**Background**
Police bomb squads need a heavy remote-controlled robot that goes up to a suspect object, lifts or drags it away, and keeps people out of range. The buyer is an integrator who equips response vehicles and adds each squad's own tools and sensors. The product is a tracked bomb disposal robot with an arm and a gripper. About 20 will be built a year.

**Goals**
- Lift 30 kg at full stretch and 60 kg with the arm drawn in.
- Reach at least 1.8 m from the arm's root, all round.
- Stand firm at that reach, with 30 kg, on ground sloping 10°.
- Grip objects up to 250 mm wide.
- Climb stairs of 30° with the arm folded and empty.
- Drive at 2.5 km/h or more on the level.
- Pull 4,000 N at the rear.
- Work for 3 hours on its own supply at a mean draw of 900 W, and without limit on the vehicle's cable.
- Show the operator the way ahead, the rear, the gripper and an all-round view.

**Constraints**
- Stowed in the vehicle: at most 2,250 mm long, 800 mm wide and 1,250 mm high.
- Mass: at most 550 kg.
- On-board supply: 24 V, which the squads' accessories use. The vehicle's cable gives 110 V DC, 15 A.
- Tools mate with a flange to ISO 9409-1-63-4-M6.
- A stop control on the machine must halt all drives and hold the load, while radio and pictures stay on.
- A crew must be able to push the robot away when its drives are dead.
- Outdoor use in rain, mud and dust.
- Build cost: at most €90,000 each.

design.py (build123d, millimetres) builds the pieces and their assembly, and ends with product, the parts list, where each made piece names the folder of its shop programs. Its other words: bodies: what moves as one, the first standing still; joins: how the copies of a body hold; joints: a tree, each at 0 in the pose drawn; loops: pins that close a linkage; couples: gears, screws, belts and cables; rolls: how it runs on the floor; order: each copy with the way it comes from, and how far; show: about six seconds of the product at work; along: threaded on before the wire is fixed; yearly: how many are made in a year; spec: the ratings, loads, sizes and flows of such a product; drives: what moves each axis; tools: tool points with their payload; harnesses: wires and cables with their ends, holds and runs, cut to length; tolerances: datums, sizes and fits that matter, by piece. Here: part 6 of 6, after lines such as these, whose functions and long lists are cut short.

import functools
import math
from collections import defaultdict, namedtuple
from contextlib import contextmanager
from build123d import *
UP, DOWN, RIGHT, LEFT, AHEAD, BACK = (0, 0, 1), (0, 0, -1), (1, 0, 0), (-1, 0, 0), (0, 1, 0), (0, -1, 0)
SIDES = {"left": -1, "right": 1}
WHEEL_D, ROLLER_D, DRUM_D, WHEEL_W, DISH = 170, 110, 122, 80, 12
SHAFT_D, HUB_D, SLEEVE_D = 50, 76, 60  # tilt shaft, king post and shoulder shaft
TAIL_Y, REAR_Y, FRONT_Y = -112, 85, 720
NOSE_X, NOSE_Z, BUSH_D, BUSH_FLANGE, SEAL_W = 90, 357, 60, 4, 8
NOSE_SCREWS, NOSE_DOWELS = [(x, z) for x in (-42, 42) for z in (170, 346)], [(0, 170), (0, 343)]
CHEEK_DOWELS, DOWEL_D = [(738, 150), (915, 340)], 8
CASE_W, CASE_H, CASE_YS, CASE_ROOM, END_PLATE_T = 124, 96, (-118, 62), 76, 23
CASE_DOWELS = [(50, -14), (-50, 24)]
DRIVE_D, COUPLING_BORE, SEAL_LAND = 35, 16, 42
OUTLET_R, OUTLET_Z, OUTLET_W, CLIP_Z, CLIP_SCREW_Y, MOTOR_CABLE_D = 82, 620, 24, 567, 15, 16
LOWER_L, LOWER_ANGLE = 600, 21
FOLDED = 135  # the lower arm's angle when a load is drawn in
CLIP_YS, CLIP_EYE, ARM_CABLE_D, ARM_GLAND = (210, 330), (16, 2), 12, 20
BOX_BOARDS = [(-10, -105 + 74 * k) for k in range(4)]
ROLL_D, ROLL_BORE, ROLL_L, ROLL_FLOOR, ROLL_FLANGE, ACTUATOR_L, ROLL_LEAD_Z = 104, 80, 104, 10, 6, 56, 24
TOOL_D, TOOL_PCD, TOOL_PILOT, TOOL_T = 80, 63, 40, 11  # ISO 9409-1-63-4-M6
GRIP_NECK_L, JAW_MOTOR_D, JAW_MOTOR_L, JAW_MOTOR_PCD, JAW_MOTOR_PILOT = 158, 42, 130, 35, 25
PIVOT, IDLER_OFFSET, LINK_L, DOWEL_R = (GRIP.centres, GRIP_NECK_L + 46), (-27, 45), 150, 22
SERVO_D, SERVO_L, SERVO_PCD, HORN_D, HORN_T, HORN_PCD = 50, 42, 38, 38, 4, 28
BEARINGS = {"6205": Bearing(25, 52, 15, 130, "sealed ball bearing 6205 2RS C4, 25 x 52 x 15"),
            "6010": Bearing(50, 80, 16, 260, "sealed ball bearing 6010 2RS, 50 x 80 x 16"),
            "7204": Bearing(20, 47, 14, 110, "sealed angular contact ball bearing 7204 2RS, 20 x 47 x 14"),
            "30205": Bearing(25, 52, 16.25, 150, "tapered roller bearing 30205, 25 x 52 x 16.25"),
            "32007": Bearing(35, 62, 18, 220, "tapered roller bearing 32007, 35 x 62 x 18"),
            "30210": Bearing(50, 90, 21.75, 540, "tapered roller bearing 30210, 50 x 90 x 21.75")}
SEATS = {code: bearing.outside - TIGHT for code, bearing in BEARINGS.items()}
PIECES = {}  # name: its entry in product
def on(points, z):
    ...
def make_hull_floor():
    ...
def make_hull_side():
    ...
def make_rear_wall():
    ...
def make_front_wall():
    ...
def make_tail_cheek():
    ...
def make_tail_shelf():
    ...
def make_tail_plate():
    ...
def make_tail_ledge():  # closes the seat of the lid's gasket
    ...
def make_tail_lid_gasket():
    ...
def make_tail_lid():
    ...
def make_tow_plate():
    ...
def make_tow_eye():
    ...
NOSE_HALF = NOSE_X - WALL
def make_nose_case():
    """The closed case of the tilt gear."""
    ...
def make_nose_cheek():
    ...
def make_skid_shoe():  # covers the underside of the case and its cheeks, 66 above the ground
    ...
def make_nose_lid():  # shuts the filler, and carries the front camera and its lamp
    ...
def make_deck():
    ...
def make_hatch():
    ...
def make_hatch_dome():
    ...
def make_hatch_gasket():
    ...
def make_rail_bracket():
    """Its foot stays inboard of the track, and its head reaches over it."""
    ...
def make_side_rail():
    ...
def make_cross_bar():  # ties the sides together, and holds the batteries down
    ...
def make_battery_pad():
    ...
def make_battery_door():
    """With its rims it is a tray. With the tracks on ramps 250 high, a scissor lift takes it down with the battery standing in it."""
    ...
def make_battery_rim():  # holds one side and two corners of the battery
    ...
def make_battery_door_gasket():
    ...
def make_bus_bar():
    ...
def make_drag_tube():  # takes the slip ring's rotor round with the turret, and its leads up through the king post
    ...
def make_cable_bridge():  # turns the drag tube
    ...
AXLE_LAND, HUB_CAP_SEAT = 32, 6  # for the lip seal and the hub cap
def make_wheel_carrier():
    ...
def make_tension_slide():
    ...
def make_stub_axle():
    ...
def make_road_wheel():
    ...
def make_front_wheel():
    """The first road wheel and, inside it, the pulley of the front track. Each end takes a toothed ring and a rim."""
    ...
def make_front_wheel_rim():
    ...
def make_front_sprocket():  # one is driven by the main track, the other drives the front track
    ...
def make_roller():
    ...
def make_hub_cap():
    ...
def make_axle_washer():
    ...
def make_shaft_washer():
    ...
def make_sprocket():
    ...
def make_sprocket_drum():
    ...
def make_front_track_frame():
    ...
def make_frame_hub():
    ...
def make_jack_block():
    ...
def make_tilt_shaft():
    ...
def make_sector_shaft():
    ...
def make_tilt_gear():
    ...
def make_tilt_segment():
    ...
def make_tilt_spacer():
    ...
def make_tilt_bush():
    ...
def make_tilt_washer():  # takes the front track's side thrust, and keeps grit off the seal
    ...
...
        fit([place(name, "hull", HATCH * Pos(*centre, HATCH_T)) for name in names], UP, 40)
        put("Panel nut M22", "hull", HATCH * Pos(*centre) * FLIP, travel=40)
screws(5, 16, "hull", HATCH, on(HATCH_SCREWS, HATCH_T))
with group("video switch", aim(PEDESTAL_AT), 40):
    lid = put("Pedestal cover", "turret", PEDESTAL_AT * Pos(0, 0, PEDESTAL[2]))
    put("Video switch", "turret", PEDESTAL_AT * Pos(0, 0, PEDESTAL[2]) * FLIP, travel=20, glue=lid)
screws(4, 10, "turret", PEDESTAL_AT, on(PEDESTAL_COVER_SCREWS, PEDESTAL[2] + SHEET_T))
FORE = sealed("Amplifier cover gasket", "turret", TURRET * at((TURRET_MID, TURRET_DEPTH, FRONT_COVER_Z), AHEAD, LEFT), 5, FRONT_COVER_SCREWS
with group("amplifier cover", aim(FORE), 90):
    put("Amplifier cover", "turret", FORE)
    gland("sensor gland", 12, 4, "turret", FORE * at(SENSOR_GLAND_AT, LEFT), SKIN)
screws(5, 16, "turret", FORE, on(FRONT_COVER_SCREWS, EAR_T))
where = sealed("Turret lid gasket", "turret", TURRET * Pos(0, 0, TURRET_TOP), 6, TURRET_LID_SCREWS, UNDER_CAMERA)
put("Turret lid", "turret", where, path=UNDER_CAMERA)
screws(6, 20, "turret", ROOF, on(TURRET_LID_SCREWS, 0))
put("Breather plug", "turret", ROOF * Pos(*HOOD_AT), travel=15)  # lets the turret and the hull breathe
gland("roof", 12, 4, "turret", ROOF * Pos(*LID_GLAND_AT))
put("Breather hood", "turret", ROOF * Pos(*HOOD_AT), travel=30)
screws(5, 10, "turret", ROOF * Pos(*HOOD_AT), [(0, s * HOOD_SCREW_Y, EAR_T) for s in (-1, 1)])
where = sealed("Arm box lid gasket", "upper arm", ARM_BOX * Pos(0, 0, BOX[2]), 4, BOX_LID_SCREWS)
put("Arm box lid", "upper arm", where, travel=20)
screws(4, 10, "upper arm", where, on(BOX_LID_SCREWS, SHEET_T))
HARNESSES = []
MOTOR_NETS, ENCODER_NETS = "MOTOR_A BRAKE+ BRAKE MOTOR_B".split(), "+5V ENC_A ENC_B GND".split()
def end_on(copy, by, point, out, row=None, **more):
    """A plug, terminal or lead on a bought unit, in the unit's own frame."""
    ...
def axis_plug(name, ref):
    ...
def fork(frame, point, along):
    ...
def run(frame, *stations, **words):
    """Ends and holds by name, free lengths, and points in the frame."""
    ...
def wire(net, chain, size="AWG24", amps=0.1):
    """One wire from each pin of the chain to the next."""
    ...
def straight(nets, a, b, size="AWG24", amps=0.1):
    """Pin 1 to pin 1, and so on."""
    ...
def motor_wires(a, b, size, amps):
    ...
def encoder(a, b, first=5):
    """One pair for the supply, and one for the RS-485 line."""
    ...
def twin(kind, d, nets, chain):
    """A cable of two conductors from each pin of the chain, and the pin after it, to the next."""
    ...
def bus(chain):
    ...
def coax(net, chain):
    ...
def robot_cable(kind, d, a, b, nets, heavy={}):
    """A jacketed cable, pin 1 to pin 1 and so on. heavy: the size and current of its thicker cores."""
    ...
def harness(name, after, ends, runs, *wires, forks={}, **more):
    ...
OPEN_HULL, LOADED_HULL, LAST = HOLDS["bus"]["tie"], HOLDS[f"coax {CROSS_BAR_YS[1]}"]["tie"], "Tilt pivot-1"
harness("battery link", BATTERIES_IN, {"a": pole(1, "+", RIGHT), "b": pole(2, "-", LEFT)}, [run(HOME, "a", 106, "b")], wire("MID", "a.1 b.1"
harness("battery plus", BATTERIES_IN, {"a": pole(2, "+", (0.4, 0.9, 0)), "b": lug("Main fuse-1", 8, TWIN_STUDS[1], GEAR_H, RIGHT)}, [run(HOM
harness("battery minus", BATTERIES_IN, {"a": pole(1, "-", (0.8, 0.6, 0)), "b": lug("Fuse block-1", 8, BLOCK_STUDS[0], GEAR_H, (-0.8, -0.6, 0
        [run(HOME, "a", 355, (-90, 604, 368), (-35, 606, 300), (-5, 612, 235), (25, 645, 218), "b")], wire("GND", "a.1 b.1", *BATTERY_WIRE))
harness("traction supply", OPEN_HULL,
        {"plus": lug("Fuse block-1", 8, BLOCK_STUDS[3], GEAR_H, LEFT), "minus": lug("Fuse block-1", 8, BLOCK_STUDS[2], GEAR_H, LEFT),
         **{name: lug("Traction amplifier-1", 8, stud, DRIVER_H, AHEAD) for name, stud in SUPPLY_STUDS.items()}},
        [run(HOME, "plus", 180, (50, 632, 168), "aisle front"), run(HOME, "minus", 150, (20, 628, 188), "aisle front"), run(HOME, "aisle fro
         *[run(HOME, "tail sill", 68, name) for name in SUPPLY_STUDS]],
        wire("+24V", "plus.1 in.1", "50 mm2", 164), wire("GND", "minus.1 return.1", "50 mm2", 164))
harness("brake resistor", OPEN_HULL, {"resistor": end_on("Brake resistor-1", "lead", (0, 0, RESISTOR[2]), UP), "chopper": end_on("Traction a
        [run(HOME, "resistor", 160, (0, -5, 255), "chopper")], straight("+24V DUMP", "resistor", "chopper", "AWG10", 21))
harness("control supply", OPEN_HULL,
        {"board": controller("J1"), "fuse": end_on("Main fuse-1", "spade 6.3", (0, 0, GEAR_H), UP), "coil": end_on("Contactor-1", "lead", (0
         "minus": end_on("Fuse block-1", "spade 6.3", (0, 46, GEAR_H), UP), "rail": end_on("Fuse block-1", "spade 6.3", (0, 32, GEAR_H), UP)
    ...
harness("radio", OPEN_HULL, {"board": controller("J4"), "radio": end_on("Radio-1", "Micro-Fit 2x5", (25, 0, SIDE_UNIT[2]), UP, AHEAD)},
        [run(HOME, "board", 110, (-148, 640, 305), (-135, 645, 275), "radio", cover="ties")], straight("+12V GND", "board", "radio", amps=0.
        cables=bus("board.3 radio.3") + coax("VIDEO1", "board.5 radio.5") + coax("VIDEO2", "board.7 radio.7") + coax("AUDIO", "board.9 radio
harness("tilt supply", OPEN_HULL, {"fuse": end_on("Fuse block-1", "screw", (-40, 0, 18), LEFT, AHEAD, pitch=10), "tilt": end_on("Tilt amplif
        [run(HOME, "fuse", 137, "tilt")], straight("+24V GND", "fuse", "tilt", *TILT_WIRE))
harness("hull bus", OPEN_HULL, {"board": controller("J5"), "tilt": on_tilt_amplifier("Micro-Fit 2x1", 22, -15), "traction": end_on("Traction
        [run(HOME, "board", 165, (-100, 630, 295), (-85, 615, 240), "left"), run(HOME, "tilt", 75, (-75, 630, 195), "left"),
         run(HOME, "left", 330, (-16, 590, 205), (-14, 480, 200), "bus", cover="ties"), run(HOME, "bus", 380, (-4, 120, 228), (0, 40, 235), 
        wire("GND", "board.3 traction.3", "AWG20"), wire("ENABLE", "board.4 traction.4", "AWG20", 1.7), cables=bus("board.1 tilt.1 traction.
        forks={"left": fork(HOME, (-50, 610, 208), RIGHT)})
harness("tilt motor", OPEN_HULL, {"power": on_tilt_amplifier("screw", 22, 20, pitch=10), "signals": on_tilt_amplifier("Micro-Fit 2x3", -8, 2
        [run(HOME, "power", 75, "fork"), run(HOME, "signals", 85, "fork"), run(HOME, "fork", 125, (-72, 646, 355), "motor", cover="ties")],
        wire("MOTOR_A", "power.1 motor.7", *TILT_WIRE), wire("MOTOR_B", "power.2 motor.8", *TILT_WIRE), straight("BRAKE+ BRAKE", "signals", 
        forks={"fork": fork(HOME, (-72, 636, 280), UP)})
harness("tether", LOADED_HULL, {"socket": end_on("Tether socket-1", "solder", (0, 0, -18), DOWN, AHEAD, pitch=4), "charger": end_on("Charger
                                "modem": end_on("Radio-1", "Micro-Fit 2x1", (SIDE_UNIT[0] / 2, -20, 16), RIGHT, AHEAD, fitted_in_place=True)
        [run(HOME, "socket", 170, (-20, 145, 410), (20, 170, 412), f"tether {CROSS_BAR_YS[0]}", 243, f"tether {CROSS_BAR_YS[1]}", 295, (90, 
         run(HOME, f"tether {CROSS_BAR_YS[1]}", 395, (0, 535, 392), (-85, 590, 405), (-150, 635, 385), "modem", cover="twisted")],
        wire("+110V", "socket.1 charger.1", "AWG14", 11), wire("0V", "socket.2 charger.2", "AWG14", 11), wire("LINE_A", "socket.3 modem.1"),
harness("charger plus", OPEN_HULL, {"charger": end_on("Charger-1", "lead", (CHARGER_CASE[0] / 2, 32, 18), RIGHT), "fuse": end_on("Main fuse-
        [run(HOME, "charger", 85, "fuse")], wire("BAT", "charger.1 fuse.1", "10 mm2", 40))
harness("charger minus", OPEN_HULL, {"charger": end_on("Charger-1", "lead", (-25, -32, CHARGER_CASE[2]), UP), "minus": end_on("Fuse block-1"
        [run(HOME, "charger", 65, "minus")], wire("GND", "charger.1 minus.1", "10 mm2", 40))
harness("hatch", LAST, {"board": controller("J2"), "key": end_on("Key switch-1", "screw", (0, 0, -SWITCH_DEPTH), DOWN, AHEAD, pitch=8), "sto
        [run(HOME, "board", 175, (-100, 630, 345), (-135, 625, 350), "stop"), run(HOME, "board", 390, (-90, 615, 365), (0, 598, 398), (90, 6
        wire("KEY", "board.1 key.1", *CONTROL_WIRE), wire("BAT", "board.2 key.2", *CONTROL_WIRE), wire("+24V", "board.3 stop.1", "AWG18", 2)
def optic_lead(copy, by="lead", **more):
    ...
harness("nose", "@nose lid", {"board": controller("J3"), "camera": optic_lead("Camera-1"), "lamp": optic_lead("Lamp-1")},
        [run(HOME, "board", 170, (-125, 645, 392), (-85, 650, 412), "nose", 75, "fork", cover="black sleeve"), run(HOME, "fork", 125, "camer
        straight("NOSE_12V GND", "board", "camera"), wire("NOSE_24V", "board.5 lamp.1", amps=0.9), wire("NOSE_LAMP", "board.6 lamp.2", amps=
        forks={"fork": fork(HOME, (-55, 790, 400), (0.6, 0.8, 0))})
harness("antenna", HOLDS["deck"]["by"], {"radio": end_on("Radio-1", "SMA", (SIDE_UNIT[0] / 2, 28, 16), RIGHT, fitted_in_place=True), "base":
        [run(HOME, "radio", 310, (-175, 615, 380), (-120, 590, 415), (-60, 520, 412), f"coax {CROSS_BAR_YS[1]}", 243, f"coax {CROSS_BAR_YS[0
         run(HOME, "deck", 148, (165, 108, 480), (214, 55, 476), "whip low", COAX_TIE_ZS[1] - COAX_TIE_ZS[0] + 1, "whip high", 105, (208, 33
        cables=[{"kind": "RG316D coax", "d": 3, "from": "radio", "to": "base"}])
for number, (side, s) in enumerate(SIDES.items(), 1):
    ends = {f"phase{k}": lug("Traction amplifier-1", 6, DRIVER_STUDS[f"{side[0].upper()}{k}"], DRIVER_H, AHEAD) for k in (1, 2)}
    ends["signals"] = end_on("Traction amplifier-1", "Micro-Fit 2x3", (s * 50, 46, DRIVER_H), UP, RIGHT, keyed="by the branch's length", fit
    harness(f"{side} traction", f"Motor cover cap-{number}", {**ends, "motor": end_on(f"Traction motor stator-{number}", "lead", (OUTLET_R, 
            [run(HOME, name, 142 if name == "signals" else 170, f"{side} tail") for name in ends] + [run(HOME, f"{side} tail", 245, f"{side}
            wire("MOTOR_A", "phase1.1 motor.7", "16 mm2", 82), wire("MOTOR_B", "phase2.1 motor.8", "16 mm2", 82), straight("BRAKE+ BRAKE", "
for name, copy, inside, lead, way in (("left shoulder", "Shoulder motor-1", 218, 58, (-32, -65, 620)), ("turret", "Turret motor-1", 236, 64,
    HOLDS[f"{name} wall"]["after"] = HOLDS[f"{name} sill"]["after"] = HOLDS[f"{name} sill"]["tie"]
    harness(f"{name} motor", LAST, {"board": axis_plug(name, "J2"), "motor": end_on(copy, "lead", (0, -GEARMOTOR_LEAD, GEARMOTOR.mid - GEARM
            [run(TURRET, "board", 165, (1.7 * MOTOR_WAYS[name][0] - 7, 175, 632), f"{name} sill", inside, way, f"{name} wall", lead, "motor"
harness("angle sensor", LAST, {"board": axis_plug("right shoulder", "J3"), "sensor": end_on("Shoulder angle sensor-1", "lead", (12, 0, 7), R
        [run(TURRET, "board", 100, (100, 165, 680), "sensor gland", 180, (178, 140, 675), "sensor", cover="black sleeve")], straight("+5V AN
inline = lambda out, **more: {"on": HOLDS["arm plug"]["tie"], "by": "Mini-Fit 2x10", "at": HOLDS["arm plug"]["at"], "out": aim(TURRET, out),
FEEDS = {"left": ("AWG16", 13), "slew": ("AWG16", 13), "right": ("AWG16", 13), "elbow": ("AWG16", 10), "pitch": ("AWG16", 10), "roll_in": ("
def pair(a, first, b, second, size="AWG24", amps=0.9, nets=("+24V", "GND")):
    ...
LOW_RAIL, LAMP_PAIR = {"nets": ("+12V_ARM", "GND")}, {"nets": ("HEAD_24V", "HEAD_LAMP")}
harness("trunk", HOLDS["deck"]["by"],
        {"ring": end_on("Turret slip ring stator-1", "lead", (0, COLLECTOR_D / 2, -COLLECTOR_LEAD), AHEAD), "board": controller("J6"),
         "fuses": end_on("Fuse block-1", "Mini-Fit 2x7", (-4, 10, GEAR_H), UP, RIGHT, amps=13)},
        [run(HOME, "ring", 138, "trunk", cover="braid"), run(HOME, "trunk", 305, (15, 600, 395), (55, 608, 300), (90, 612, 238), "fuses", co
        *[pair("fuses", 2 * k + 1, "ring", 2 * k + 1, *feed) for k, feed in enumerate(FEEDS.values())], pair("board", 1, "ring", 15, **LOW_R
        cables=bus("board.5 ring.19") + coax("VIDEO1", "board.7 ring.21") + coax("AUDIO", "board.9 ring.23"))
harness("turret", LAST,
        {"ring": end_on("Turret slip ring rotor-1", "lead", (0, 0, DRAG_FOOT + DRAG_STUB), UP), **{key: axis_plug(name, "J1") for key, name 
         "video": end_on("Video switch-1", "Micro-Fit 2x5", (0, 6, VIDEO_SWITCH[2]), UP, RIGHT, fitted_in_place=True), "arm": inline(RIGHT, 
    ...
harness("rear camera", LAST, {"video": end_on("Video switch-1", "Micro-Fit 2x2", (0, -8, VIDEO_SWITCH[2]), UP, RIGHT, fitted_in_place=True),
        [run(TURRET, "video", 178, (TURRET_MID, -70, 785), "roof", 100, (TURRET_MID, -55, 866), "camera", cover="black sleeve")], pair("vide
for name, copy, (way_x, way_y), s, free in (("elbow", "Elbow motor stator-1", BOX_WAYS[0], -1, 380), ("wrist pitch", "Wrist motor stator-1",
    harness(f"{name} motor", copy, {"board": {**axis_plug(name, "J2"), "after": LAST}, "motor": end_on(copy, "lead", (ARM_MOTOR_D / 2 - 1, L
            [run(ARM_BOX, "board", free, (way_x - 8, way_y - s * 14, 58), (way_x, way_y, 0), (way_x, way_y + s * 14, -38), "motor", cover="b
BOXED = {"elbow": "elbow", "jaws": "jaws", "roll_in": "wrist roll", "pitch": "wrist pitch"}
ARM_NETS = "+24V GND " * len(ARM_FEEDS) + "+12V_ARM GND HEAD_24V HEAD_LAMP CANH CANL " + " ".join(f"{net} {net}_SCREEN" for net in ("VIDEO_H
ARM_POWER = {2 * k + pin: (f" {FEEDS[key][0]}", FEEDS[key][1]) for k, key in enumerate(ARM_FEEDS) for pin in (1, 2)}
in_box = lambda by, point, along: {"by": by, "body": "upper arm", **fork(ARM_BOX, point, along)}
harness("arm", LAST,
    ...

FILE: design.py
        {"turret": inline(LEFT), "cores": in_box("strip", (-42, -135, 62), RIGHT), "splice": in_box("splice", (-12, -100, 62), (0.3, 0.95, 0)),
         "head_cores": in_box("strip", (32, -146, 20), BACK), "eye_cores": in_box("strip", (-28, 146, 70), AHEAD),
         **{key: axis_plug(name, "J1") for key, name in BOXED.items()}, "jaws_out": axis_plug("jaws", "J2"), "roll_out": axis_plug("wrist roll", "J2"),
         "microphone": end_on("Microphone-1", "solder", (0, 0, -10), DOWN), "pan": end_on("Camera servo-1", "Micro-Fit 2x2", (0, 0, 0), DOWN, RIGHT, after="Camera servo-1", fitted_in_place=True),
         "head": optic_lead("Main camera-1", "M8 6", fitted_in_place=True, exit=aim(BAR, (-0.8, 0, -0.6))), "eye": optic_lead("Camera-2", "M8 4", fitted_in_place=True),
         "actuator": end_on("Roll actuator-1", "Micro-Fit 2x4", (-30, 0, -ACTUATOR_L), DOWN, AHEAD, after="Slip ring stator-1", fitted_in_place=True),
         "ring": end_on("Slip ring stator-1", "solder", (0, 0, -2), DOWN, pitch=2, after="Slip ring stator-1")},
        [run(TURRET, "turret", 68, "cheek tie", 76, "cheek"),
         run(TURRET, "cheek", 450, (-210, -105, 640), (-190, -190, 680), (-215, -205, 760), (-272, -170, 755), "cone in", cover="braid"),  # brushes the motor covers as the turret slews
         run(TURRET, "cone in", 158, "cone out", 133, f"clip {CLIP_YS[0]}", CLIP_YS[1] - CLIP_YS[0] + 1, f"clip {CLIP_YS[1]}"),
         run(UPPER, f"clip {CLIP_YS[1]}", 665, (-325, -130, -45), (-365, 20, 5), (-345, 150, 70), (-280, 250, 105), "box trunk"),
         run(ARM_BOX, "box trunk", 23, "cores", 51, "splice", 36, "fork0", 76, "fork1", 76, "fork2"), run(ARM_BOX, "splice", 70, (10, -84, 62), "elbow"),
         *[run(ARM_BOX, f"fork{k}", 80, key) for k, keys in enumerate((("jaws", "jaws_out"), ("roll_in", "roll_out"), ("pitch",))) for key in keys], run(ARM_BOX, "fork1", 47, "microphone"),
         run(ARM_BOX, "splice", 105, (15, -95, 55), (34, -120, 30), "head_cores", 20, "box head"), run(ARM_BOX, "splice", 76, "box post"),
         run(MAST, "box head", 88, "head tie", 570, (-125, 25, 50), (-190, -30, 170), (-110, -80, 300), "head"),
         run(MAST, "box post", 285, (-15, 90, 50), (0, 45, 16), (0, 15, 14), (0, -3, 45), "pan", cover="black sleeve"),
         run(ARM_BOX, "fork2", 95, "box wrist"), run(WRIST, "box wrist", 410, (-230, -80, 100), (-320, -20, 60), (-330, 70, 15), "roll", cover="black sleeve"),
         run(ROLL, "roll", 105, (-10, 0, 20), "actuator"), run(ROLL, "roll", 75, (12, 0, 27), "ring"),
         run(ARM_BOX, "fork2", 70, "eye_cores", 20, "box eye"), run(WRIST, "box eye", 440, (-260, -90, 135), (-370, -20, 100), (-290, 30, 103), "eye", cover="green sleeve")],
        pair("cores", 1, "elbow", 1, *FEEDS["elbow"]), pair("cores", 3, "pitch", 1, *FEEDS["pitch"]), pair("cores", 5, "splice", 1, *FEEDS["roll_in"]), pair("cores", 7, "jaws", 1, *FEEDS["jaws"]),
        pair("splice", 1, "roll_in", 1, "AWG20", 2.5), pair("splice", 1, "pan", 1, "AWG22", 0.7), pair("cores", 9, "splice", 3, **LOW_RAIL), pair("cores", 11, "head_cores", 5, **LAMP_PAIR),
        *[pair("splice", 3, key, 1, amps=amps, **LOW_RAIL) for key, amps in (("head_cores", 0.45), ("eye_cores", 0.2), ("microphone", 0.1))],
        motor_wires("roll_out", "actuator", "AWG22", 2.5), motor_wires("jaws_out", "ring", "AWG22", 2.5),
        cables=[robot_cable("20x0.25 hybrid silicone", ARM_CABLE_D, "turret", "cores", ARM_NETS, ARM_POWER),
                robot_cable("6x0.25 screened hybrid", 7, "head_cores", "head", "+12V_ARM GND VIDEO_HEAD VIDEO_HEAD_SCREEN HEAD_24V HEAD_LAMP"),
                robot_cable("4x0.25 screened hybrid", 5, "eye_cores", "eye", "+12V_ARM GND VIDEO_HAND VIDEO_HAND_SCREEN"),
                *encoder("roll_out", "actuator"), *encoder("jaws_out", "ring"),
                *bus("cores.13 pan.3 " + " ".join(f"{key}.3" for key in BOXED)), *coax("VIDEO_HEAD", "cores.15 head_cores.3"), *coax("VIDEO_HAND", "cores.17 eye_cores.3"), *coax("AUDIO", "cores.19 microphone.3")],
        forks={f"fork{k}": fork(ARM_BOX, (-15, y - 35, 66), AHEAD) for k, (_, y) in enumerate(BOX_BOARDS[1:])})
# The jaw motor is plugged in from behind, while the neck that holds it is held off the tool flange
harness("jaws", neck_dowel, {"ring": end_on("Slip ring rotor-1", "lead", (0, 0, ACTUATOR_L - 20), UP), "motor": end_on("Grip gearmotor-1", "Micro-Fit 2x4", (0, 0, -JAW_MOTOR_L), DOWN, RIGHT, fitted_in_place=True)},
        [run(GRIP_NECK, "ring", 125, (0, -6, -32), (7, 0, -18), (2, 11, -5), (-11, 2, -2), (-4, -9, 2), "motor")],
        motor_wires("ring", "motor", "AWG22", 2.5), wire("+5V", "ring.5 motor.5"), wire("GND", "ring.8 motor.8"), cables=twin("2x0.14 twisted pair", 2.6, ENCODER_NETS[1:3], "ring.6 motor.6"))
harness("tilt servo", head_breather, {"pan": end_on("Camera servo output-1", "M8 4", (0, 0, SERVO_L + HORN_T), UP, fitted_in_place=True), "tilt": end_on("Camera servo-2", "lead", (0, -SERVO_D / 2, 9), BACK)},
        [run(HEAD, "pan", 110, (16, 6, 48), (0, 16, 56), (-18, 8, 60), "tilt", cover="black sleeve")], pair("pan", 1, "tilt", 1, "AWG22", 0.35), cables=bus("pan.3 tilt.3"))
harness("head lamp", LAST, {"camera": end_on("Main camera-1", "M8 3", (-OPTICS["Main camera"][0] / 2, -30, OPTICS["Main camera"][2]), LEFT), "lamp": optic_lead("Lamp-2")},
        [run(BAR, "camera", 90, (-70, -55, 42), (-85, -62, 32), "lamp", cover="black sleeve")], straight("HEAD_24V HEAD_LAMP", "camera", "lamp", amps=0.9))

def copies(name, piece):
    return [where * piece for where in PLACES[name]]


if __name__ == "__main__":
    assembly = Compound(children=[
        *copies("Hull floor", make_hull_floor()),  # Hull floor
        *copies("Rear wall", make_rear_wall()),  # Rear wall
        *copies("Front wall", make_front_wall()),  # Front wall
        *copies("Tail cheek", make_tail_cheek()),  # Tail cheek
        *copies("Hull side", make_hull_side()),  # Hull side
        *copies("Tail shelf", make_tail_shelf()),  # Tail shelf
        *copies("Nose cheek", make_nose_cheek()),  # Nose cheek
        *copies("Tail ledge", make_tail_ledge()),  # Tail ledge
        *copies("Cross bar", make_cross_bar()),  # Cross bar
        *copies("Nose case", make_nose_case()),  # Nose case
        *copies("Skid shoe", make_skid_shoe()),  # Skid shoe
        *copies("Sector shaft", make_sector_shaft()),  # Sector shaft
        *copies("Tilt gear", make_tilt_gear()),  # Tilt gear
        *copies("Tilt segment", make_tilt_segment()),  # Tilt segment
        *copies("Tilt spacer", make_tilt_spacer()),  # Tilt spacer
        *copies("Tilt washer", make_tilt_washer()),  # Tilt washer
        *copies("Bearing spacer", make_bearing_spacer()),  # Bearing spacer
        *copies("Tilt sector", make_tilt_sector()),  # Tilt sector
        *copies("Tilt sector hub", make_tilt_sector_hub()),  # Tilt sector hub
        *copies("Set screw M6x12, thread lock", make_set_screw(6, 12)),  # Set screw M6x12, thread lock
        *copies("Tilt shaft", make_tilt_shaft()),  # Tilt shaft
        *copies("Tilt bush", make_tilt_bush()),  # Tilt bush
        *copies("Worm", make_worm()),  # Worm
        *copies("Worm cap", make_worm_cap()),  # Worm cap
        *copies("Front track frame", make_front_track_frame()),  # Front track frame
        *copies("Frame hub", make_frame_hub()),  # Frame hub
        *copies("Tension slide", make_tension_slide()),  # Tension slide
        *copies("Stub axle", make_stub_axle()),  # Stub axle
        *copies("Jack block", make_jack_block()),  # Jack block
        *copies("Roller", make_roller()),  # Roller
        *copies("Axle washer", make_axle_washer()),  # Axle washer
        *copies("Front wheel", make_front_wheel()),  # Front wheel
        *copies("Front wheel rim", make_front_wheel_rim()),  # Front wheel rim
        *copies("Front sprocket", make_front_sprocket()),  # Front sprocket
        *copies("Shaft washer", make_shaft_washer()),  # Shaft washer
        *copies("Wheel carrier", make_wheel_carrier()),  # Wheel carrier
        *copies("Road wheel", make_road_wheel()),  # Road wheel
        *copies("Hub cap", make_hub_cap()),  # Hub cap
        *copies("Bus bar", make_bus_bar()),  # Bus bar
        *copies("Heat spreader", make_heat_spreader()),  # Heat spreader
        *copies("Thermal pad", make_thermal_pad()),  # Thermal pad
        *copies("Axis amplifier", make_axis_amplifier()),  # Axis amplifier
        *copies("Controller board", make_controller_board()),  # Controller board
        *copies("Drag tube", make_drag_tube()),  # Drag tube
        *copies("Battery pad", make_battery_pad()),  # Battery pad
        *copies("Battery door gasket", make_battery_door_gasket()),  # Battery door gasket
        *copies("Battery door", make_battery_door()),  # Battery door
        *copies("Battery rim", make_battery_rim()),  # Battery rim
        *copies("Tail lid gasket", make_tail_lid_gasket()),  # Tail lid gasket
        *copies("Tail lid", make_tail_lid()),  # Tail lid
        *copies("Nose lid", make_nose_lid()),  # Nose lid
        *copies("Gear case", make_gear_case()),  # Gear case
        *copies("Traction worm wheel", make_traction_worm_wheel()),  # Traction worm wheel
        *copies("Sprocket shaft", make_sprocket_shaft()),  # Sprocket shaft
        *copies("Blind cap", make_blind_cap()),  # Blind cap
        *copies("Seal cap", make_seal_cap()),  # Seal cap
        *copies("Seal sleeve", make_seal_sleeve()),  # Seal sleeve
        *copies("Traction worm", make_traction_worm()),  # Traction worm
        *copies("Case bottom", make_case_bottom()),  # Case bottom
        *copies("Case top", make_case_top()),  # Case top
        *copies("Coupling", make_coupling()),  # Coupling
        *copies("Motor neck", make_motor_neck()),  # Motor neck
        *copies("Motor cover", make_motor_cover()),  # Motor cover
        *copies("Motor cable clip", make_motor_cable_clip()),  # Motor cable clip
        *copies("Motor cover cap", make_motor_cover_cap()),  # Motor cover cap
        *copies("Screw M5x8, thread lock", make_screw(5, 8)),  # Screw M5x8, thread lock
        *copies("Sprocket drum", make_sprocket_drum()),  # Sprocket drum
        *copies("Sprocket", make_sprocket()),  # Sprocket
        *copies("Deck", make_deck()),  # Deck
        *copies("Side rail", make_side_rail()),  # Side rail
        *copies("Rail bracket", make_rail_bracket()),  # Rail bracket
        *copies("King post", make_king_post()),  # King post
        *copies("Turret base", make_turret_base()),  # Turret base
        *copies("Turret back", make_turret_back()),  # Turret back
        *copies("Turret front", make_turret_front()),  # Turret front
        *copies("Turret cheek", make_turret_cheek()),  # Turret cheek
        *copies("Worm wheel", make_worm_wheel()),  # Worm wheel
        *copies("Face plate", make_face_plate()),  # Face plate
        *copies("Cable bridge", make_cable_bridge()),  # Cable bridge
        *copies("Shoulder distance tube", make_shoulder_distance_tube()),  # Shoulder distance tube
        *copies("Shoulder shaft", make_shoulder_shaft()),  # Shoulder shaft
        *copies("Magnet holder", make_magnet_holder()),  # Magnet holder
        *copies("Shoulder spacer", make_shoulder_spacer()),  # Shoulder spacer
        *copies("Shoulder seal cap", make_shoulder_seal_cap()),  # Shoulder seal cap
        *copies("Shoulder sleeve", make_shoulder_sleeve()),  # Shoulder sleeve
        *copies("Shoulder sensor cap", make_shoulder_sensor_cap()),  # Shoulder sensor cap
        *copies("Camera pedestal", make_camera_pedestal()),  # Camera pedestal
        *copies("Camera clamp", make_camera_clamp()),  # Camera clamp
        *copies("Shoulder hub", make_shoulder_hub()),  # Shoulder hub
        *copies("Shoulder cone", make_shoulder_cone()),  # Shoulder cone
        *copies("Lower arm", make_lower_arm()),  # Lower arm
        *copies("Elbow ring", make_elbow_ring()),  # Elbow ring
        *copies("Input link", make_input_link()),  # Input link
        *copies("Cable clip", make_cable_clip()),  # Cable clip
        *copies("Knuckle", make_knuckle()),  # Knuckle
        *copies("Arm motor cap", make_arm_motor_cap()),  # Arm motor cap
        *copies("Elbow cone", make_elbow_cone()),  # Elbow cone
        *copies("Upper arm", make_upper_arm()),  # Upper arm
        *copies("Wrist ring", make_wrist_ring()),  # Wrist ring
        *copies("Wrist cap", make_wrist_cap()),  # Wrist cap
        *copies("Roll housing", make_roll_housing()),  # Roll housing
        *copies("Camera saddle", make_camera_saddle()),  # Camera saddle
        *copies("Gripper neck", make_gripper_neck()),  # Gripper neck
        *copies("Motor plate", make_motor_plate()),  # Motor plate
        *copies("Gripper worm", make_gripper_worm()),  # Gripper worm
        *copies("Palm plate", make_palm_plate()),  # Palm plate
        *copies("Thrust block", make_thrust_block()),  # Thrust block
        *copies("Worm bush", make_worm_bush()),  # Worm bush
        *copies("Half gear", make_half_gear()),  # Half gear
        *copies("Drive link", make_drive_link()),  # Drive link
        *copies("Guide link", make_guide_link()),  # Guide link
        *copies("Link spacer", make_link_spacer()),  # Link spacer
        *copies("Palm pin", make_palm_pin()),  # Palm pin
        *copies("Jaw", make_jaw()),  # Jaw
        *copies("Jaw plate", make_jaw_plate()),  # Jaw plate
        *copies("Jaw pad", make_jaw_pad()),  # Jaw pad
        *copies("Jaw pin", make_jaw_pin()),  # Jaw pin
        *copies("Distance feeler", make_distance_feeler()),  # Distance feeler
        *copies("Arm box base", make_arm_box_base()),  # Arm box base
        *copies("Camera post", make_camera_post()),  # Camera post
        *copies("Pan flange", make_pan_flange()),  # Pan flange
        *copies("Head base", make_head_base()),  # Head base
        *copies("Head case", make_head_case()),  # Head case
        *copies("Tilt cradle", make_tilt_cradle()),  # Tilt cradle
        *copies("Lamp bar", make_lamp_bar()),  # Lamp bar
        *copies("Tilt pivot", make_tilt_pivot()),  # Tilt pivot
        *copies("Tail plate", make_tail_plate()),  # Tail plate
        *copies("Tow plate", make_tow_plate()),  # Tow plate
        *copies("Tow eye", make_tow_eye()),  # Tow eye
        *copies("Hatch gasket", make_hatch_gasket()),  # Hatch gasket
        *copies("Hatch", make_hatch()),  # Hatch
        *copies("Hatch dome", make_hatch_dome()),  # Hatch dome
        *copies("Pedestal cover", make_pedestal_cover()),  # Pedestal cover
        *copies("Amplifier cover gasket", make_amplifier_cover_gasket()),  # Amplifier cover gasket
        *copies("Amplifier cover", make_amplifier_cover()),  # Amplifier cover
        *copies("Turret lid gasket", make_turret_lid_gasket()),  # Turret lid gasket
        *copies("Turret lid", make_turret_lid()),  # Turret lid
        *copies("Breather hood", make_breather_hood()),  # Breather hood
        *copies("Arm box gasket", make_arm_box_gasket()),  # Arm box gasket
        *copies("Arm box", make_arm_box()),  # Arm box
        *copies("Arm box lid gasket", make_arm_box_lid_gasket()),  # Arm box lid gasket
        *copies("Arm box lid", make_arm_box_lid()),  # Arm box lid
        *copies("Bearing 30205 inner ring", make_bearing("30205", "inner")),  # Bearing 30205 inner ring
        *copies("Bearing 30205 outer ring", make_bearing("30205", "outer")),  # Bearing 30205 outer ring
        *copies("Shims 30205", make_shims("30205")),  # Shims 30205
        *copies("Tilt gearbox", make_gearbox("Tilt")),  # Tilt gearbox
        *copies("Tilt gearbox output", make_gearbox_output("Tilt")),  # Tilt gearbox output
        *copies("Tilt motor", make_gearbox_motor("Tilt")),  # Tilt motor
        *copies("Washer M10", make_washer()),  # Washer M10
        *copies("Bearing 6205 inner ring", make_bearing("6205", "inner")),  # Bearing 6205 inner ring
        *copies("Bearing 6205 outer ring", make_bearing("6205", "outer")),  # Bearing 6205 outer ring
        *copies("Bearing 6010 inner ring", make_bearing("6010", "inner")),  # Bearing 6010 inner ring
        *copies("Bearing 6010 outer ring", make_bearing("6010", "outer")),  # Bearing 6010 outer ring
        *copies("Front track", make_front_track()),  # Front track
        *copies("Traction amplifier", make_traction_amplifier()),  # Traction amplifier
        *copies("Brake resistor", make_brake_resistor()),  # Brake resistor
        *copies("Radio", make_radio()),  # Radio
        *copies("Charger", make_charger()),  # Charger
        *copies("Tilt amplifier", make_tilt_amplifier()),  # Tilt amplifier
        *copies("Fuse block", make_fuse_block()),  # Fuse block
        *copies("Contactor", make_contactor()),  # Contactor
        *copies("Main fuse", make_main_fuse()),  # Main fuse
        *copies("Board spacer", make_board_spacer()),  # Board spacer
        *copies("Turret slip ring stator", make_turret_slip_ring_stator()),  # Turret slip ring stator
        *copies("Turret slip ring rotor", make_turret_slip_ring_rotor()),  # Turret slip ring rotor
        *copies("Box grommet", make_box_grommet()),  # Box grommet
        *copies("Threaded insert", make_threaded_insert()),  # Threaded insert
        *copies("Tie mount", make_tie_mount()),  # Tie mount
        *copies("Tether socket", make_tether_socket()),  # Tether socket
        *copies("Cable gland M12 for 5", make_gland(12, 5)),  # Cable gland M12 for 5
        *copies("Cable gland M12 for 6", make_gland(12, 6)),  # Cable gland M12 for 6
        *copies("Distance ring M6", make_distance_ring(6)),  # Distance ring M6
        *copies("Battery", make_battery()),  # Battery
        *copies("Distance ring M5", make_distance_ring(5)),  # Distance ring M5
        *copies("Cable gland M25 for 16", make_gland(25, MOTOR_CABLE_D)),  # Cable gland M25 for 16
        *copies("Cable gland M16 for 10", make_gland(16, 10)),  # Cable gland M16 for 10
        *copies("Distance ring M4", make_distance_ring(4)),  # Distance ring M4
        *copies("Lip seal 50", make_lip_seal(SHAFT_D, BUSH_D)),  # Lip seal 50
        *copies("Lip seal 32", make_lip_seal(AXLE_LAND, BEARINGS["6205"].outside)),  # Lip seal 32
        *copies("Camera", make_optic("Camera")),  # Camera
        *copies("Camera window", make_window("Camera")),  # Camera window
        *copies("Lamp", make_optic("Lamp")),  # Lamp
        *copies("Lamp window", make_window("Lamp")),  # Lamp window
        *copies("Bearing 32007 inner ring", make_bearing("32007", "inner")),  # Bearing 32007 inner ring
        *copies("Bearing 32007 outer ring", make_bearing("32007", "outer")),  # Bearing 32007 outer ring
        *copies("Shims 32007", make_shims("32007")),  # Shims 32007
        *copies("Lip seal 42", make_lip_seal(SEAL_LAND, 55)),  # Lip seal 42
        *copies("Bearing 7204 inner ring", make_bearing("7204", "inner")),  # Bearing 7204 inner ring
        *copies("Bearing 7204 outer ring", make_bearing("7204", "outer")),  # Bearing 7204 outer ring
        *copies("Shims 7204", make_shims("7204")),  # Shims 7204
        *copies("Breather plug", make_breather_plug()),  # Breather plug
        *copies("Traction motor stator", make_traction_motor_stator()),  # Traction motor stator
        *copies("Traction motor rotor", make_traction_motor_rotor()),  # Traction motor rotor
        *copies("Traction motor output", make_traction_motor_output()),  # Traction motor output
        *copies("Main track", make_main_track()),  # Main track
        *copies("Antenna base", make_antenna_base()),  # Antenna base
        *copies("Whip antenna", make_whip_antenna()),  # Whip antenna
        *copies("Cable gland M12 for 3", make_gland(12, 3)),  # Cable gland M12 for 3
        *copies("Slewing bearing outer ring", make_slewing_bearing_outer_ring()),  # Slewing bearing outer ring
        *copies("Slewing bearing inner ring", make_slewing_bearing_inner_ring()),  # Slewing bearing inner ring
        *copies("Lead grommet", make_lead_grommet()),  # Lead grommet
        *copies("Turret gearbox", make_gearbox("Turret")),  # Turret gearbox
        *copies("Turret gearbox output", make_gearbox_output("Turret")),  # Turret gearbox output
        *copies("Turret motor", make_gearbox_motor("Turret")),  # Turret motor
        *copies("Sensor magnet", make_sensor_magnet()),  # Sensor magnet
        *copies("Bearing 30210 inner ring", make_bearing("30210", "inner")),  # Bearing 30210 inner ring
        *copies("Bearing 30210 outer ring", make_bearing("30210", "outer")),  # Bearing 30210 outer ring
        *copies("Lip seal 60", make_lip_seal(SLEEVE_D, 75)),  # Lip seal 60
        *copies("Shims 30210", make_shims("30210")),  # Shims 30210
        *copies("Shoulder angle sensor", make_shoulder_angle_sensor()),  # Shoulder angle sensor
        *copies("Cable gland M20 for 12", make_gland(ARM_GLAND, ARM_CABLE_D)),  # Cable gland M20 for 12
        *copies("Blanking plug", make_blanking_plug("Blanking plug", 16)),  # Blanking plug
        *copies("Blanking plug M20", make_blanking_plug("Blanking plug M20", ARM_GLAND)),  # Blanking plug M20
        *copies("Shoulder gearbox", make_gearbox("Shoulder")),  # Shoulder gearbox
        *copies("Shoulder gearbox output", make_gearbox_output("Shoulder")),  # Shoulder gearbox output
        *copies("Shoulder motor", make_gearbox_motor("Shoulder")),  # Shoulder motor
        *copies("Rear camera", make_rear_camera()),  # Rear camera
        *copies("Elbow reducer input", make_elbow_reducer("input")),  # Elbow reducer input
        *copies("Elbow reducer carrier", make_elbow_reducer("carrier")),  # Elbow reducer carrier
        *copies("Elbow reducer case", make_elbow_reducer("case")),  # Elbow reducer case
        *copies("Spring pin", make_spring_pin()),  # Spring pin
        *copies("Elbow motor stator", make_arm_motor("Elbow", "stator")),  # Elbow motor stator
        *copies("Elbow motor rotor", make_arm_motor("Elbow", "rotor")),  # Elbow motor rotor
        *copies("Slot nut", make_slot_nut()),  # Slot nut
        *copies("Wrist motor stator", make_arm_motor("Wrist", "stator")),  # Wrist motor stator
        *copies("Wrist motor rotor", make_arm_motor("Wrist", "rotor")),  # Wrist motor rotor
        *copies("Wrist reducer input", make_wrist_reducer("input")),  # Wrist reducer input
        *copies("Wrist reducer carrier", make_wrist_reducer("carrier")),  # Wrist reducer carrier
        *copies("Wrist reducer case", make_wrist_reducer("case")),  # Wrist reducer case
        *copies("Roll actuator", make_roll_actuator()),  # Roll actuator
        *copies("Roll actuator output", make_roll_actuator_output()),  # Roll actuator output
        *copies("Roll bearing outer ring", make_roll_bearing_outer_ring()),  # Roll bearing outer ring
        *copies("Roll bearing inner ring", make_roll_bearing_inner_ring()),  # Roll bearing inner ring
        *copies("Tool flange", make_tool_flange()),  # Tool flange
        *copies("Slip ring stator", make_slip_ring_stator()),  # Slip ring stator
        *copies("Slip ring rotor", make_slip_ring_rotor()),  # Slip ring rotor
        *copies("Grip gearmotor", make_grip_gearmotor()),  # Grip gearmotor
        *copies("Grip gearmotor shaft", make_grip_gearmotor_shaft()),  # Grip gearmotor shaft
        *copies("Thrust bearing", make_thrust_bearing()),  # Thrust bearing
        *copies("E clip", make_e_clip()),  # E clip
        *copies("Camera servo", make_camera_servo()),  # Camera servo
        *copies("Camera servo output", make_camera_servo_output()),  # Camera servo output
        *copies("Main camera", make_optic("Main camera")),  # Main camera
        *copies("Main camera window", make_window("Main camera")),  # Main camera window
        *copies("Tail buffer", make_tail_buffer()),  # Tail buffer
        *copies("Emergency stop switch", make_emergency_stop_switch()),  # Emergency stop switch
        *copies("Emergency stop button", make_emergency_stop_button()),  # Emergency stop button
        *copies("Panel nut M22", make_panel_nut(22)),  # Panel nut M22
        *copies("Key switch", make_key_switch()),  # Key switch
        *copies("Video switch", make_video_switch()),  # Video switch
        *copies("Cable gland M12 for 4", make_gland(12, 4)),  # Cable gland M12 for 4
        *copies("Panel nut M12", make_panel_nut(12)),  # Panel nut M12
        *copies("Panel nut M16", make_panel_nut(16)),  # Panel nut M16
        *copies("Panel nut M20", make_panel_nut(ARM_GLAND)),  # Panel nut M20
        *copies("Cable gland M12 for 7", make_gland(12, 7)),  # Cable gland M12 for 7
        *copies("Microphone", make_microphone()),  # Microphone
        *copies("Key 14x50", make_key(50, 50)),  # Key 14x50
        *copies("Set screw M8x12, thread lock", make_set_screw(8, 12)),  # Set screw M8x12, thread lock
        *copies("Key 6x36", make_key(19, 36)),  # Key 6x36
        *copies("Screw M6x20, thread lock", make_screw(6, 20)),  # Screw M6x20, thread lock
        *copies("Screw M6x70, thread lock", make_screw(6, 70)),  # Screw M6x70, thread lock
        *copies("Screw M10x25, thread lock", make_screw(10, 25)),  # Screw M10x25, thread lock
        *copies("Screw M8x25, thread lock", make_screw(8, 25)),  # Screw M8x25, thread lock
        *copies("Jack screw, thread lock", make_jack_screw()),  # Jack screw, thread lock
        *copies("Screw M10x20, thread lock", make_screw(10, 20)),  # Screw M10x20, thread lock
        *copies("Screw M12x25, thread lock", make_screw(12, 25)),  # Screw M12x25, thread lock
        *copies("Screw M10x30, thread lock", make_screw(10, 30)),  # Screw M10x30, thread lock
        *copies("Screw M8x30, thread lock", make_screw(8, 30)),  # Screw M8x30, thread lock
        *copies("Screw M5x12, thread lock", make_screw(5, 12)),  # Screw M5x12, thread lock
        *copies("Screw M6x16, thread lock", make_screw(6, 16)),  # Screw M6x16, thread lock
        *copies("Nut M8", make_nut(8)),  # Nut M8
        *copies("Screw M3x12, thread lock", make_screw(3, 12)),  # Screw M3x12, thread lock
        *copies("Screw M3x8, thread lock", make_screw(3, 8)),  # Screw M3x8, thread lock
        *copies("Screw M5x16, thread lock", make_screw(5, 16)),  # Screw M5x16, thread lock
        *copies("Screw M4x12, thread lock", make_screw(4, 12)),  # Screw M4x12, thread lock
        *copies("Key 10x40", make_key(35, 40)),  # Key 10x40
        *copies("Dowel 6x20", make_dowel(6, 20)),  # Dowel 6x20
        *copies("Key 5x25", make_key(16, 25)),  # Key 5x25
        *copies("Key 4x28", make_key(12, 28)),  # Key 4x28
        *copies("Key 14x125", make_key(50, 125)),  # Key 14x125
        *copies("Dowel 8x20", make_dowel(8, 20)),  # Dowel 8x20
        *copies("Screw M10x35, thread lock", make_screw(10, 35)),  # Screw M10x35, thread lock
        *copies("Screw M10x160, thread lock", make_screw(10, 160)),  # Screw M10x160, thread lock
        *copies("Screw M8x45, thread lock", make_screw(8, 45)),  # Screw M8x45, thread lock
        *copies("Screw M4x20, thread lock", make_screw(4, 20)),  # Screw M4x20, thread lock
        *copies("Screw M6x25, thread lock", make_screw(6, 25)),  # Screw M6x25, thread lock
        *copies("Screw M8x8, thread lock", make_screw(8, 8)),  # Screw M8x8, thread lock
        *copies("Screw M10x40, thread lock", make_screw(10, 40)),  # Screw M10x40, thread lock
        *copies("Key 14x70", make_key(50, 70)),  # Key 14x70
        *copies("Screw M8x50, thread lock", make_screw(8, 50)),  # Screw M8x50, thread lock
        *copies("Screw M6x30, thread lock", make_screw(6, 30)),  # Screw M6x30, thread lock
        *copies("Set screw M5x20, thread lock", make_set_screw(5, 20)),  # Set screw M5x20, thread lock
        *copies("Screw M12x35, thread lock", make_screw(12, 35)),  # Screw M12x35, thread lock
        *copies("Screw M4x35, thread lock", make_screw(4, 35)),  # Screw M4x35, thread lock
        *copies("Screw M8x130, thread lock", make_screw(8, 130)),  # Screw M8x130, thread lock
        *copies("Screw M8x90, thread lock", make_screw(8, 90)),  # Screw M8x90, thread lock
        *copies("Screw M5x25, thread lock", make_screw(5, 25)),  # Screw M5x25, thread lock
        *copies("Screw M4x25, thread lock", make_screw(4, 25)),  # Screw M4x25, thread lock
        *copies("Dowel 6x16", make_dowel(6, 16)),  # Dowel 6x16
        *copies("Screw M4x10, thread lock", make_screw(4, 10)),  # Screw M4x10, thread lock
        *copies("Screw M6x35, thread lock", make_screw(6, 35)),  # Screw M6x35, thread lock
        *copies("Screw M4x30, thread lock", make_screw(4, 30)),  # Screw M4x30, thread lock
        *copies("Screw M5x60, thread lock", make_screw(5, 60)),  # Screw M5x60, thread lock
        *copies("Screw M4x16, thread lock", make_screw(4, 16)),  # Screw M4x16, thread lock
        *copies("Screw M4x8, thread lock", make_screw(4, 8)),  # Screw M4x8, thread lock
        *copies("Nut M6", make_nut(6)),  # Nut M6
        *copies("Screw M8x20, thread lock", make_screw(8, 20)),  # Screw M8x20, thread lock
        *copies("Screw M8x16, thread lock", make_screw(8, 16)),  # Screw M8x16, thread lock
        *copies("Screw M5x10, thread lock", make_screw(5, 10)),  # Screw M5x10, thread lock
    ])

product = {
    "name": "Tracked bomb disposal robot",
    "yearly": 20,
    "pieces": PIECES,
    "bodies": BODIES,
    "joins": JOINS,
    # Each range is the axis's own, ended by its absolute encoder; keeping the arm off the hull, the whip and the ground is left to the control program
    "joints": JOINTS,
    "loops": LOOPS,
    "couples": COUPLES,
    "drives": DRIVES,
    # 30 kg stretched. Drawn in it carries 60 kg within rated torques: with the gripper hanging down (elbow 620 N m), or level under a hanging upper arm (elbow 580, wrist 445)
    # With 30 kg stretched straight over the tail it stands on a slope of 12 degrees, or 2.1 m/s2, and the amplifier ramps the tracks at 1 m/s2; to the sides it bears 16 degrees, folded and empty 33
    # Stowed it is 1130 high, 670 wide and 2015 long: front tracks upright, turret turned to the tail, lower arm 39 degrees up, upper arm 79 down, wrist 60 up
    "tools": [{"on": "Jaw pad-2", "at": spot(HAND, 0, PIVOT[1] + LINK_L + PAD_Y, 0), "payload_kg": 30}],
    # All road wheels run on the tracks, which lie on the ground and are driven by the sprockets
    "rolls": {"along": [0, 1, 0], "wheels": [[name, WHEELS[name]] for name in (f"{side} road wheel 1" for side in SIDES)], "driven_by": "left road wheel 1"},
    "harnesses": HARNESSES,
    "order": ORDER,
    "show": [{"move": {"left track": -300, "right track": -300, "camera pan": 40, "front track tilt": 30}, "seconds": 1.5},
             {"move": {"turret": 40, "shoulder": 15, "elbow": -50, "wrist pitch": -5, "jaws": -55, "camera pan": 0, "camera tilt": -10}, "seconds": 1.5},
             {"move": {"jaws": -10}, "seconds": 0.7},
             {"move": {"shoulder": FOLDED - LOWER_ANGLE, "elbow": LOWER_ANGLE - FOLDED, "wrist pitch": -40, "wrist roll": 90, "front track tilt": -25}, "seconds": 1.5},
             {"move": {"turret": 6, "left track": 0, "right track": 0, "camera tilt": 10}, "seconds": 1.3}],
    # The watts are the mean draw of a job; with the tracks at full load it is 4 kW
    "spec": {"grams": 550000, "volts": 24, "watts": 900, "run_hours": 3, "use": "outdoor", "loads": [{"on": "Tow eye-1", "newtons": 4000, "way": list(BACK)}]},
    "tolerances": {name: {"features": [{"at": list(point), "position": zone} for point in dowel_holes]} for name, zone, dowel_holes in (
        ("Gear case", 0.025, on(CASE_DOWELS, 5 - CASE_H / 2) + on(CASE_DOWELS, CASE_H / 2 - 5)), ("Case top", 0.025, on(CASE_DOWELS, 5)),
        ("Case bottom", 0.025, on(CASE_DOWELS, END_PLATE_T - 5)), ("Gripper neck", 0.025, [(0, TOOL_PCD / 2, 5)]),
        ("Nose case", 0.035, on(CHEEK_DOWELS, 5 - NOSE_HALF) + on(CHEEK_DOWELS, NOSE_HALF - 5) + [(FRONT_Y + 5, z, x) for x, z in NOSE_DOWELS]),
        ("Nose cheek", 0.035, on(CHEEK_DOWELS, 5)), ("Front wall", 0.035, on(NOSE_DOWELS, 5)))}
    | {name: {"features": [{"at": [0, 0, z], "size": band} for z in (DISH + 8, WHEEL_W - DISH - 16)]} for name, band in (("Road wheel", [-0.01, 0.02]), ("Roller", [-0.014, 0.016]))},  # R7 and N7
}
